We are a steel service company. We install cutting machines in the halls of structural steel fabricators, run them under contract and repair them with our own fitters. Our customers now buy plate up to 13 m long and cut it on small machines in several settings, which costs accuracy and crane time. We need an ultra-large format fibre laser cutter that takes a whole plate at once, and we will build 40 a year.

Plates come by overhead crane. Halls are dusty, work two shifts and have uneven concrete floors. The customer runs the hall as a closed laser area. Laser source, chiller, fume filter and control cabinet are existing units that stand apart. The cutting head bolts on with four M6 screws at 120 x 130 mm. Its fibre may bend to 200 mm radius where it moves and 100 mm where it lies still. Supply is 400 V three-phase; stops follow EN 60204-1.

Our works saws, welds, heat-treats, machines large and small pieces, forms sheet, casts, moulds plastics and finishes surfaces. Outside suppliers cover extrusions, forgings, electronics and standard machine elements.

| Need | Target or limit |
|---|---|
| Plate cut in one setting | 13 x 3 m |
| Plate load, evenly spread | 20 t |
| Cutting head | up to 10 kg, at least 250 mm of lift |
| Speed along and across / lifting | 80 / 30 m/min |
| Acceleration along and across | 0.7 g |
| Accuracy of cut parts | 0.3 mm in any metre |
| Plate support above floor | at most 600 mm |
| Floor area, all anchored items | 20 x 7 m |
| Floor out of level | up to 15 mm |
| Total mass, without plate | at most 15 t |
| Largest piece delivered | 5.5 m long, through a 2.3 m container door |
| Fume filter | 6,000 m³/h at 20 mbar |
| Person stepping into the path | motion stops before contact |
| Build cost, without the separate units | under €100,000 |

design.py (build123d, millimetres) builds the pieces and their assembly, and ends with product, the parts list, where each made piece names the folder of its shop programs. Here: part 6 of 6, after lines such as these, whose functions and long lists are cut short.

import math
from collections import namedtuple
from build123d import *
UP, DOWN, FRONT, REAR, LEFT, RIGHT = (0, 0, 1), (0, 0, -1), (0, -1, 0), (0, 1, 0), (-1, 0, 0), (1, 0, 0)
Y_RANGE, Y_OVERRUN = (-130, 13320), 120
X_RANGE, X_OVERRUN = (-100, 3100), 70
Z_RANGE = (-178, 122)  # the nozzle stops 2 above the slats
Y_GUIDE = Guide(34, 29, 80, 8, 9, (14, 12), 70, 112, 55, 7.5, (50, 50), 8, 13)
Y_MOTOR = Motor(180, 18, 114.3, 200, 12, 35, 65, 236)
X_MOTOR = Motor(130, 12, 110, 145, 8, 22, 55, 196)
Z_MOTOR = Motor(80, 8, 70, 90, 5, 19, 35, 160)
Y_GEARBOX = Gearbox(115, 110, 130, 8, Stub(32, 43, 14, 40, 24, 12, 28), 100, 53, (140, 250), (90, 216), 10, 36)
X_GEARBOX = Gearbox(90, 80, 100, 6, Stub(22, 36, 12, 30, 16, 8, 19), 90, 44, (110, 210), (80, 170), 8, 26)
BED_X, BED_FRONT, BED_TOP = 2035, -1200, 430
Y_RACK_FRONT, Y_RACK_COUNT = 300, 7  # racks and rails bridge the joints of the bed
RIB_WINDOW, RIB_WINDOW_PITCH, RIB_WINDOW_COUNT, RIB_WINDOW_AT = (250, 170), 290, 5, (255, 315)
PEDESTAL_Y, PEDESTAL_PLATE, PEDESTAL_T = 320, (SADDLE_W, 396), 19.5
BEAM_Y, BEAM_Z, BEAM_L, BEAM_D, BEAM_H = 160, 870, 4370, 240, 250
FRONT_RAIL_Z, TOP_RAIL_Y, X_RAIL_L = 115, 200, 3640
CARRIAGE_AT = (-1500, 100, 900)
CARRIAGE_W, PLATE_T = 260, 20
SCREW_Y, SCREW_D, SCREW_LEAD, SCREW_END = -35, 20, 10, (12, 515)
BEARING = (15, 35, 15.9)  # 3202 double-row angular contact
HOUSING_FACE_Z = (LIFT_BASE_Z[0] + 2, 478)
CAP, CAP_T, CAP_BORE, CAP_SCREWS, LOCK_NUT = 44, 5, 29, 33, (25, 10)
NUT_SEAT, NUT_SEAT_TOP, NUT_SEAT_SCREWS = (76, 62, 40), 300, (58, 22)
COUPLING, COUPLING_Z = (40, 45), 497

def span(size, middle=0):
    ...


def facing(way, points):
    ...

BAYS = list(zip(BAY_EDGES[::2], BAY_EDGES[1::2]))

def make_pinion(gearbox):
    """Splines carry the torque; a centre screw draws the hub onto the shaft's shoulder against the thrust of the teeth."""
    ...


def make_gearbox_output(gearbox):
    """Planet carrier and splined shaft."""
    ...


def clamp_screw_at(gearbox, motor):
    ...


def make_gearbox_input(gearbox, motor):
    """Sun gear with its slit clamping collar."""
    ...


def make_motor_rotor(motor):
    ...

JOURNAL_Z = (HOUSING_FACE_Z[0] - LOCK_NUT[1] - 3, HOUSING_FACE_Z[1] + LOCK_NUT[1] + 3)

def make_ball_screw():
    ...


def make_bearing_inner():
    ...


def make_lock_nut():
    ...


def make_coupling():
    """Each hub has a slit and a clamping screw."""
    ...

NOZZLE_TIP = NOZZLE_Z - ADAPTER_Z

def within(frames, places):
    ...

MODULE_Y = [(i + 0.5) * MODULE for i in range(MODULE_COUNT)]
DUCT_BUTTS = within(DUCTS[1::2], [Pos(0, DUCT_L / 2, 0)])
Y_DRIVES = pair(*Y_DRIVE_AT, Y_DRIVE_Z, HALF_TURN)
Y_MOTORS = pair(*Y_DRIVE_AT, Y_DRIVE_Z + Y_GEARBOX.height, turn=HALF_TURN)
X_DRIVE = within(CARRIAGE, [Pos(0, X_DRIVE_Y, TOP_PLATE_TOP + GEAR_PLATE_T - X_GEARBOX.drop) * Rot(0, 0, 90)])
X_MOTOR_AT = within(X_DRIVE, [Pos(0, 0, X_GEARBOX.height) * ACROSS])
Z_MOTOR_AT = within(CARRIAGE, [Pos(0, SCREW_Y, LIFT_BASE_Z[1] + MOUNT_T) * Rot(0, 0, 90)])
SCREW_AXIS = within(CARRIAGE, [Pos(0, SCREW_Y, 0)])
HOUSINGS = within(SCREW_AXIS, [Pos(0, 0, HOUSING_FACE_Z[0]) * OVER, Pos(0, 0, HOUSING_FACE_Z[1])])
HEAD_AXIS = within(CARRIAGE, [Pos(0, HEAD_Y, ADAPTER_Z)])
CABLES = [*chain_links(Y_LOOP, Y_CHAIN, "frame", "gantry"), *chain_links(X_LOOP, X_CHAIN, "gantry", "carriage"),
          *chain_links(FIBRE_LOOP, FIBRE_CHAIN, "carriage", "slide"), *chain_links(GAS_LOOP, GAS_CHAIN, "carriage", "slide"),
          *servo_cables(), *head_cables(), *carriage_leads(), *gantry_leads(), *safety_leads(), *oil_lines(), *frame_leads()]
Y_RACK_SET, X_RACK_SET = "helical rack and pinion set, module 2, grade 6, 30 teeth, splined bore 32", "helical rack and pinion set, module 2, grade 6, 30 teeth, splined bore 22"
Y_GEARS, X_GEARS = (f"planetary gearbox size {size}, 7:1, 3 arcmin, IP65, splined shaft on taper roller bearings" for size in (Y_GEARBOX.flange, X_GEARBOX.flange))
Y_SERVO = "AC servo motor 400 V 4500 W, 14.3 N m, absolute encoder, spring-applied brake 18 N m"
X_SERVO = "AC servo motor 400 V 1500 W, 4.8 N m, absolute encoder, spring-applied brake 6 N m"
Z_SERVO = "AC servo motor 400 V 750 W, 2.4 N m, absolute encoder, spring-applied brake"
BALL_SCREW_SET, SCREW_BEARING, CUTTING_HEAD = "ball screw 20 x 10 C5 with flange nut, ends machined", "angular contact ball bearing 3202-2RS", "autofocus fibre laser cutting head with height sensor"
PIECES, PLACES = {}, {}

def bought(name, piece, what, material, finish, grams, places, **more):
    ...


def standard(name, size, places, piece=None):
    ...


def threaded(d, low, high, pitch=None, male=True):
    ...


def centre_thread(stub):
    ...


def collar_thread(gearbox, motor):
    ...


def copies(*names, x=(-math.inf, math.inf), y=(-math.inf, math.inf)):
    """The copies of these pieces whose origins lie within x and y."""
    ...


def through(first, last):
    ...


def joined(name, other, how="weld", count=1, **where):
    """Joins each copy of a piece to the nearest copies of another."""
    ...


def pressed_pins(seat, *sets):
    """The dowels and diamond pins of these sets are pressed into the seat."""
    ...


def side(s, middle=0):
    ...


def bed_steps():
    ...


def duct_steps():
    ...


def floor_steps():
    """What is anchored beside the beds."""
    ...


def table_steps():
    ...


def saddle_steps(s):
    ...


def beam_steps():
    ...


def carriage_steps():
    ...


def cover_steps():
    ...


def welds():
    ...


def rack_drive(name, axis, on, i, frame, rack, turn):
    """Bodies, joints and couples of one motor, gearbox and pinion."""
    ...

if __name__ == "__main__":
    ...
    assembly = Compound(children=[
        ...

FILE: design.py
        *bought("Ball screw", make_ball_screw(), BALL_SCREW_SET, "hardened steel", "steel", 1150, SCREW_AXIS, threads=threaded(BEARING[0], JOURNAL_Z[0], HOUSING_FACE_Z[0] + 1, 1) + threaded(BEARING[0], HOUSING_FACE_Z[1] - 1, JOURNAL_Z[1], 1)),  # Ball screw
        *bought("Bearing inner ring", make_bearing_inner(), SCREW_BEARING, "bearing steel", "steel", 26, within(HOUSINGS, [Pos(0, 0, -BEARING[2])])),  # Bearing inner ring
        *bought("Lock nut", make_lock_nut(), "precision lock nut M15 x 1", "steel", "blackened steel", 16, HOUSINGS, threads=threaded(BEARING[0], 0, LOCK_NUT[1], 1, False)),  # Lock nut
        *bought("Coupling", make_coupling(), "disc coupling with clamp hubs, 12 to 19, 10 N m", "aluminium", "aluminium", 130, within(SCREW_AXIS, [Pos(0, 0, COUPLING_Z)])),  # Coupling
        *bought("Z motor rotor", make_motor_rotor(Z_MOTOR), Z_SERVO, "steel", "steel", 900, Z_MOTOR_AT),  # Z motor rotor
        *bought("Y gearbox output", make_gearbox_output(Y_GEARBOX), Y_GEARS, "hardened steel", "steel", 1050, Y_DRIVES, threads=centre_thread(Y_GEARBOX.stub)),  # Y gearbox output
        *bought("Y gearbox input", make_gearbox_input(Y_GEARBOX, Y_MOTOR), Y_GEARS, "hardened steel", "steel", 600, Y_DRIVES, threads=collar_thread(Y_GEARBOX, Y_MOTOR)),  # Y gearbox input
        *standard("Y clamp screw", "ISO4762 M5x16", within(Y_DRIVES, facing(FRONT, [clamp_screw_at(Y_GEARBOX, Y_MOTOR)]))),  # Y clamp screw
        *bought("Y motor rotor", make_motor_rotor(Y_MOTOR), Y_SERVO, "steel", "steel", 6000, Y_MOTORS),  # Y motor rotor
        *bought("Y pinion", make_pinion(Y_GEARBOX), Y_RACK_SET, "hardened steel", "steel", 680, Y_DRIVES),  # Y pinion
        *standard("Y pinion screw", "ISO10642 M12x30", within(Y_DRIVES, facing(DOWN, [(0, 0, -Y_GEARBOX.reach)]))),  # Y pinion screw
        *bought("X gearbox output", make_gearbox_output(X_GEARBOX), X_GEARS, "hardened steel", "steel", 580, X_DRIVE, threads=centre_thread(X_GEARBOX.stub)),  # X gearbox output
        *bought("X gearbox input", make_gearbox_input(X_GEARBOX, X_MOTOR), X_GEARS, "hardened steel", "steel", 300, X_DRIVE, threads=collar_thread(X_GEARBOX, X_MOTOR)),  # X gearbox input
        *standard("X clamp screw", "ISO4762 M5x16", within(X_DRIVE, facing(FRONT, [clamp_screw_at(X_GEARBOX, X_MOTOR)]))),  # X clamp screw
        *bought("X motor rotor", make_motor_rotor(X_MOTOR), X_SERVO, "steel", "steel", 2200, X_MOTOR_AT),  # X motor rotor
        *bought("X pinion", make_pinion(X_GEARBOX), X_RACK_SET, "hardened steel", "steel", 670, X_DRIVE),  # X pinion
        *standard("X pinion screw", "ISO10642 M8x25", within(X_DRIVE, facing(DOWN, [(0, 0, -X_GEARBOX.reach)]))),  # X pinion screw
    ])

    boxed = ("Board box", "Board box lid", "Board lid screw", "Trunk grommet", "Lead grommet", "Blind grommet", "Junction board", "Board spacer", "Board screw")
    on_carriage = copies("Push block", "Push block screw", "Push screw", *boxed, x=span(CARRIAGE_W, CARRIAGE_AT[0])) + ["X chain end-2"]
    on_slide = copies("Lift chain end")[1::2]
    rack_drives = [rack_drive("left Y", "Y", "gantry", 1, Y_DRIVES[0], "Y rack-1", -1), rack_drive("right Y", "Y", "gantry", 2, Y_DRIVES[1], f"Y rack-{Y_RACK_COUNT + 1}", 1),
                   rack_drive("X", "X", "carriage", 1, X_DRIVE[0], "X rack-1", -1)]

    product = {
        "name": "Ground-rail fibre laser cutter, 13 x 3 m",
        "yearly": 40,
        "pieces": PIECES,
        "bodies": {"frame": copies("Bed tube"),
                   "gantry": [c for c in through("Y block", "Board screw") if c not in on_carriage] + ["Y chain end-2"],
                   "carriage": [c for c in through("X block", "Wing screw") if c not in on_slide] + on_carriage,
                   "slide": through("Z block", "Red cover screw") + on_slide,
                   "lift screw": through("Ball screw", "Z motor rotor"),
                   **{name: members for bodies, _, _ in rack_drives for name, members in bodies.items()}},
        "joins": [*welds(),  # MAG fillet welds; beds and pedestals are stress-relieved before they are milled
                  *joined("Slat", "Comb rib", "rests", 3), *joined("Cross burn bar", "Top cross rail", "rests", 2), *joined("Long burn bar", "Top long rail", "rests"),
                  *[j for name in ("Middle slag tray", "Slag tray", "Side slag tray") for j in joined(name, "Low cross rail", "rests", 2)],
                  *pressed_pins("Stop seat", "Y stop"), *pressed_pins("Saddle plate", "Pedestal"), *pressed_pins("Seat bar", "Seat"),
                  *pressed_pins("Beam shoe", "Beam"), *pressed_pins("Beam", "X stop"), *pressed_pins("Lift base", "Carriage", "Housing", "Mount"),
                  *joined("Arm plug", "Barrier arm", "press"), *joined("Stop ring", "Bearing housing", "glue"), *joined("Lower stop ring", "Floating housing", "glue"), *joined("Hook strip", "Cheek", "glue"),
                  *joined("Cap nut", "Front saddle cap", "press", y=side(-1)), *joined("Cap nut", "Rear saddle cap", "press", y=side(1)), *joined("Back nut", "Box back", "press"),
                  *joined("Duct band", "Duct", "glue"), *joined("Panel nut", "Pedestal panel", "press"), *joined("Gantry box nut", "Gantry box", "press"),
                  *joined("Lid nut", "Left box side", "press", x=side(-1, CARRIAGE_AT[0])), *joined("Lid nut", "Right box side", "press", x=side(1, CARRIAGE_AT[0])),
                  *joined("Y gearbox input", "Y motor rotor", "clamp"), *joined("X gearbox input", "X motor rotor", "clamp"),
                  *joined("Coupling", "Ball screw", "clamp"), *joined("Coupling", "Z motor rotor", "clamp")],
        # Every screw and stud on gantry, carriage and slide is set with medium threadlocker. Only those of the two junction boxes go in dry.
        "joints": [{"name": "Y", "type": "slide", "on": "frame", "moves": "gantry", "at": [0, PEDESTAL_Y, BED_TOP + Y_GUIDE.height], "axis": REAR, "range": Y_RANGE},
                   {"name": "X", "type": "slide", "on": "gantry", "moves": "carriage", "at": [CARRIAGE_AT[0], BEAM_Y, BEAM_Z + FRONT_RAIL_Z], "axis": RIGHT, "range": X_RANGE},
                   {"name": "Z", "type": "slide", "on": "carriage", "moves": "slide", "at": list(SCREW_AXIS[0].position + (0, 0, NUT_SEAT_TOP)), "axis": UP, "range": Z_RANGE},
                   {"name": "lift screw", "type": "hinge", "on": "carriage", "moves": "lift screw", "at": list(HOUSINGS[1].position), "axis": UP},
                   *[joint for _, joints, _ in rack_drives for joint in joints]],
        "couples": [{"follows": "lift screw", "drive": "Z", "ratio": -360 / SCREW_LEAD, "between": ["Ball screw-1", "Ball nut-1"], "unit": True},
                    *[couple for _, _, couples in rack_drives for couple in couples]],
        "stops": [{"joint": "Y", "at": Y_RANGE[0], "between": ["Striker-3", "Y buffer-3"]}, {"joint": "Y", "at": Y_RANGE[1], "between": ["Striker-4", "Y buffer-4"]},
                  {"joint": "X", "at": X_RANGE[0], "between": ["X buffer-1", "X stop-1"]}, {"joint": "X", "at": X_RANGE[1], "between": ["X buffer-2", "X stop-2"]},
                  {"joint": "Z", "at": Z_RANGE[0], "between": ["Ball nut-1", "Lower stop ring-1"]}, {"joint": "Z", "at": Z_RANGE[1], "between": ["Ball nut-1", "Stop ring-1"]}],
        # Motor torque x ratio x 0.95 over the pinion's radius; on Z, x 0.9 x 2 pi over the lead
        "drives": [{"joint": "Y", "by": ["Y motor-1", "Y motor rotor-1"], "rated": 2950, "peak": 7400, "speed": 1333, "brake": True},
                   {"joint": "Y", "by": ["Y motor-2", "Y motor rotor-2"], "rated": 2950, "peak": 7400, "speed": 1333, "brake": True},
                   {"joint": "X", "by": ["X motor-1", "X motor rotor-1"], "rated": 1000, "peak": 2500, "speed": 1333, "brake": True},
                   {"joint": "Z", "by": ["Z motor-1", "Z motor rotor-1"], "rated": 1350, "peak": 4000, "speed": 500, "brake": True}],
        "tools": [{"on": "Slide-1", "at": list(HEAD_AXIS[0].position + (0, 0, NOZZLE_TIP)), "payload_kg": 10}],
        # The cabinet with the drives, 24 V supply and safety relay stands apart; every lead starts at the inlet plate.
        # 400 V, one drive and one hybrid cable (power, earth, brake, encoder) a motor: left and right Y 10 A, 25 A peak, 4 mm2; X 4 A, 10 A peak, 1.5 mm2;
        #   Z 2 A, 6 A peak, 1 mm2. Each drive switches its motor's 24 V 1 A brake.
        # 24 V 2 A, gantry trunk to Junction board-1: J5, J6 Y limit switches; J4, J7 oilers.
        # 24 V 2 A, carriage trunk to Junction board-2: J2 gas valves; J6 Z home; J7 X limit.
        # 24 V 4 A, a screened cable from the focus driver to the head's motor and encoder; a coaxial cable from the height controller to the head's sensor.
        # 24 V 3 A, two bus leads through the dampers' actuators.
        # 24 V 1 A, from the safety relay: an 8-core cable to each arm (supply, test and both channels of both barriers), and two channels through the four
        #   stop buttons on the floor, in series with those of the console and the cabinet.
        # A barrier or stop button makes a category 1 stop (SS1): laser and gas shut at once, the drives brake at peak torque, and after 0.3 s the brakes fall in
        #   and the torque goes off. Y stands within 150, and each barrier is 450 or more ahead of the gantry's nearest cover. Without mains the brakes stop Y within 230.
        # A limit switch, a drive fault or 0.5 of skew between the two Y encoders stops both Y drives together in the same way.
        # Earth: 16 mm2 from the inlet plate to the left bed, over the bed's bare joint faces, through all six table modules and on to the right bed.
        #   The slats stand in bare slots, so the height sensor measures against earth. Gantry and carriage are earthed through the motors' earth cores.
        "cables": CABLES,
        "order": bed_steps() + duct_steps() + floor_steps() + table_steps() + saddle_steps(-1) + saddle_steps(1) + beam_steps() + carriage_steps() + cover_steps(),
        "show": [{"move": {"Y": 800, "X": 200}, "seconds": 0.8}, {"move": {"Z": -159}, "seconds": 0.5}, {"move": {"X": 1560}, "seconds": 1.3}, {"move": {"Y": 2200}, "seconds": 1.3},
                 {"move": {"X": 200}, "seconds": 1.3}, {"move": {"Y": 800}, "seconds": 1.3}, {"move": {"Z": 0}, "seconds": 0.5}, {"move": {"Y": 0, "X": 0}, "seconds": 0.8}],
        "carries": [{"on": copies("Slat"), "newtons": 196000}],
        "stands": False,
        "mounted": copies("Base plate", "Anchor", "Tray sole", "Levelling foot"),  # the table's feet are not bolted: its weight holds it
        "spec": {"grams": 13000000, "volts": 400,
                 "flows": [{"of": "air", "bar": 0.02, "in": [sum(BAYS[-1]) / 2, MODULE_Y[0], RIB_WINDOW_AT[1]], "out": list(DUCT_BUTTS[-1].position), "bore": 80}]},
    }
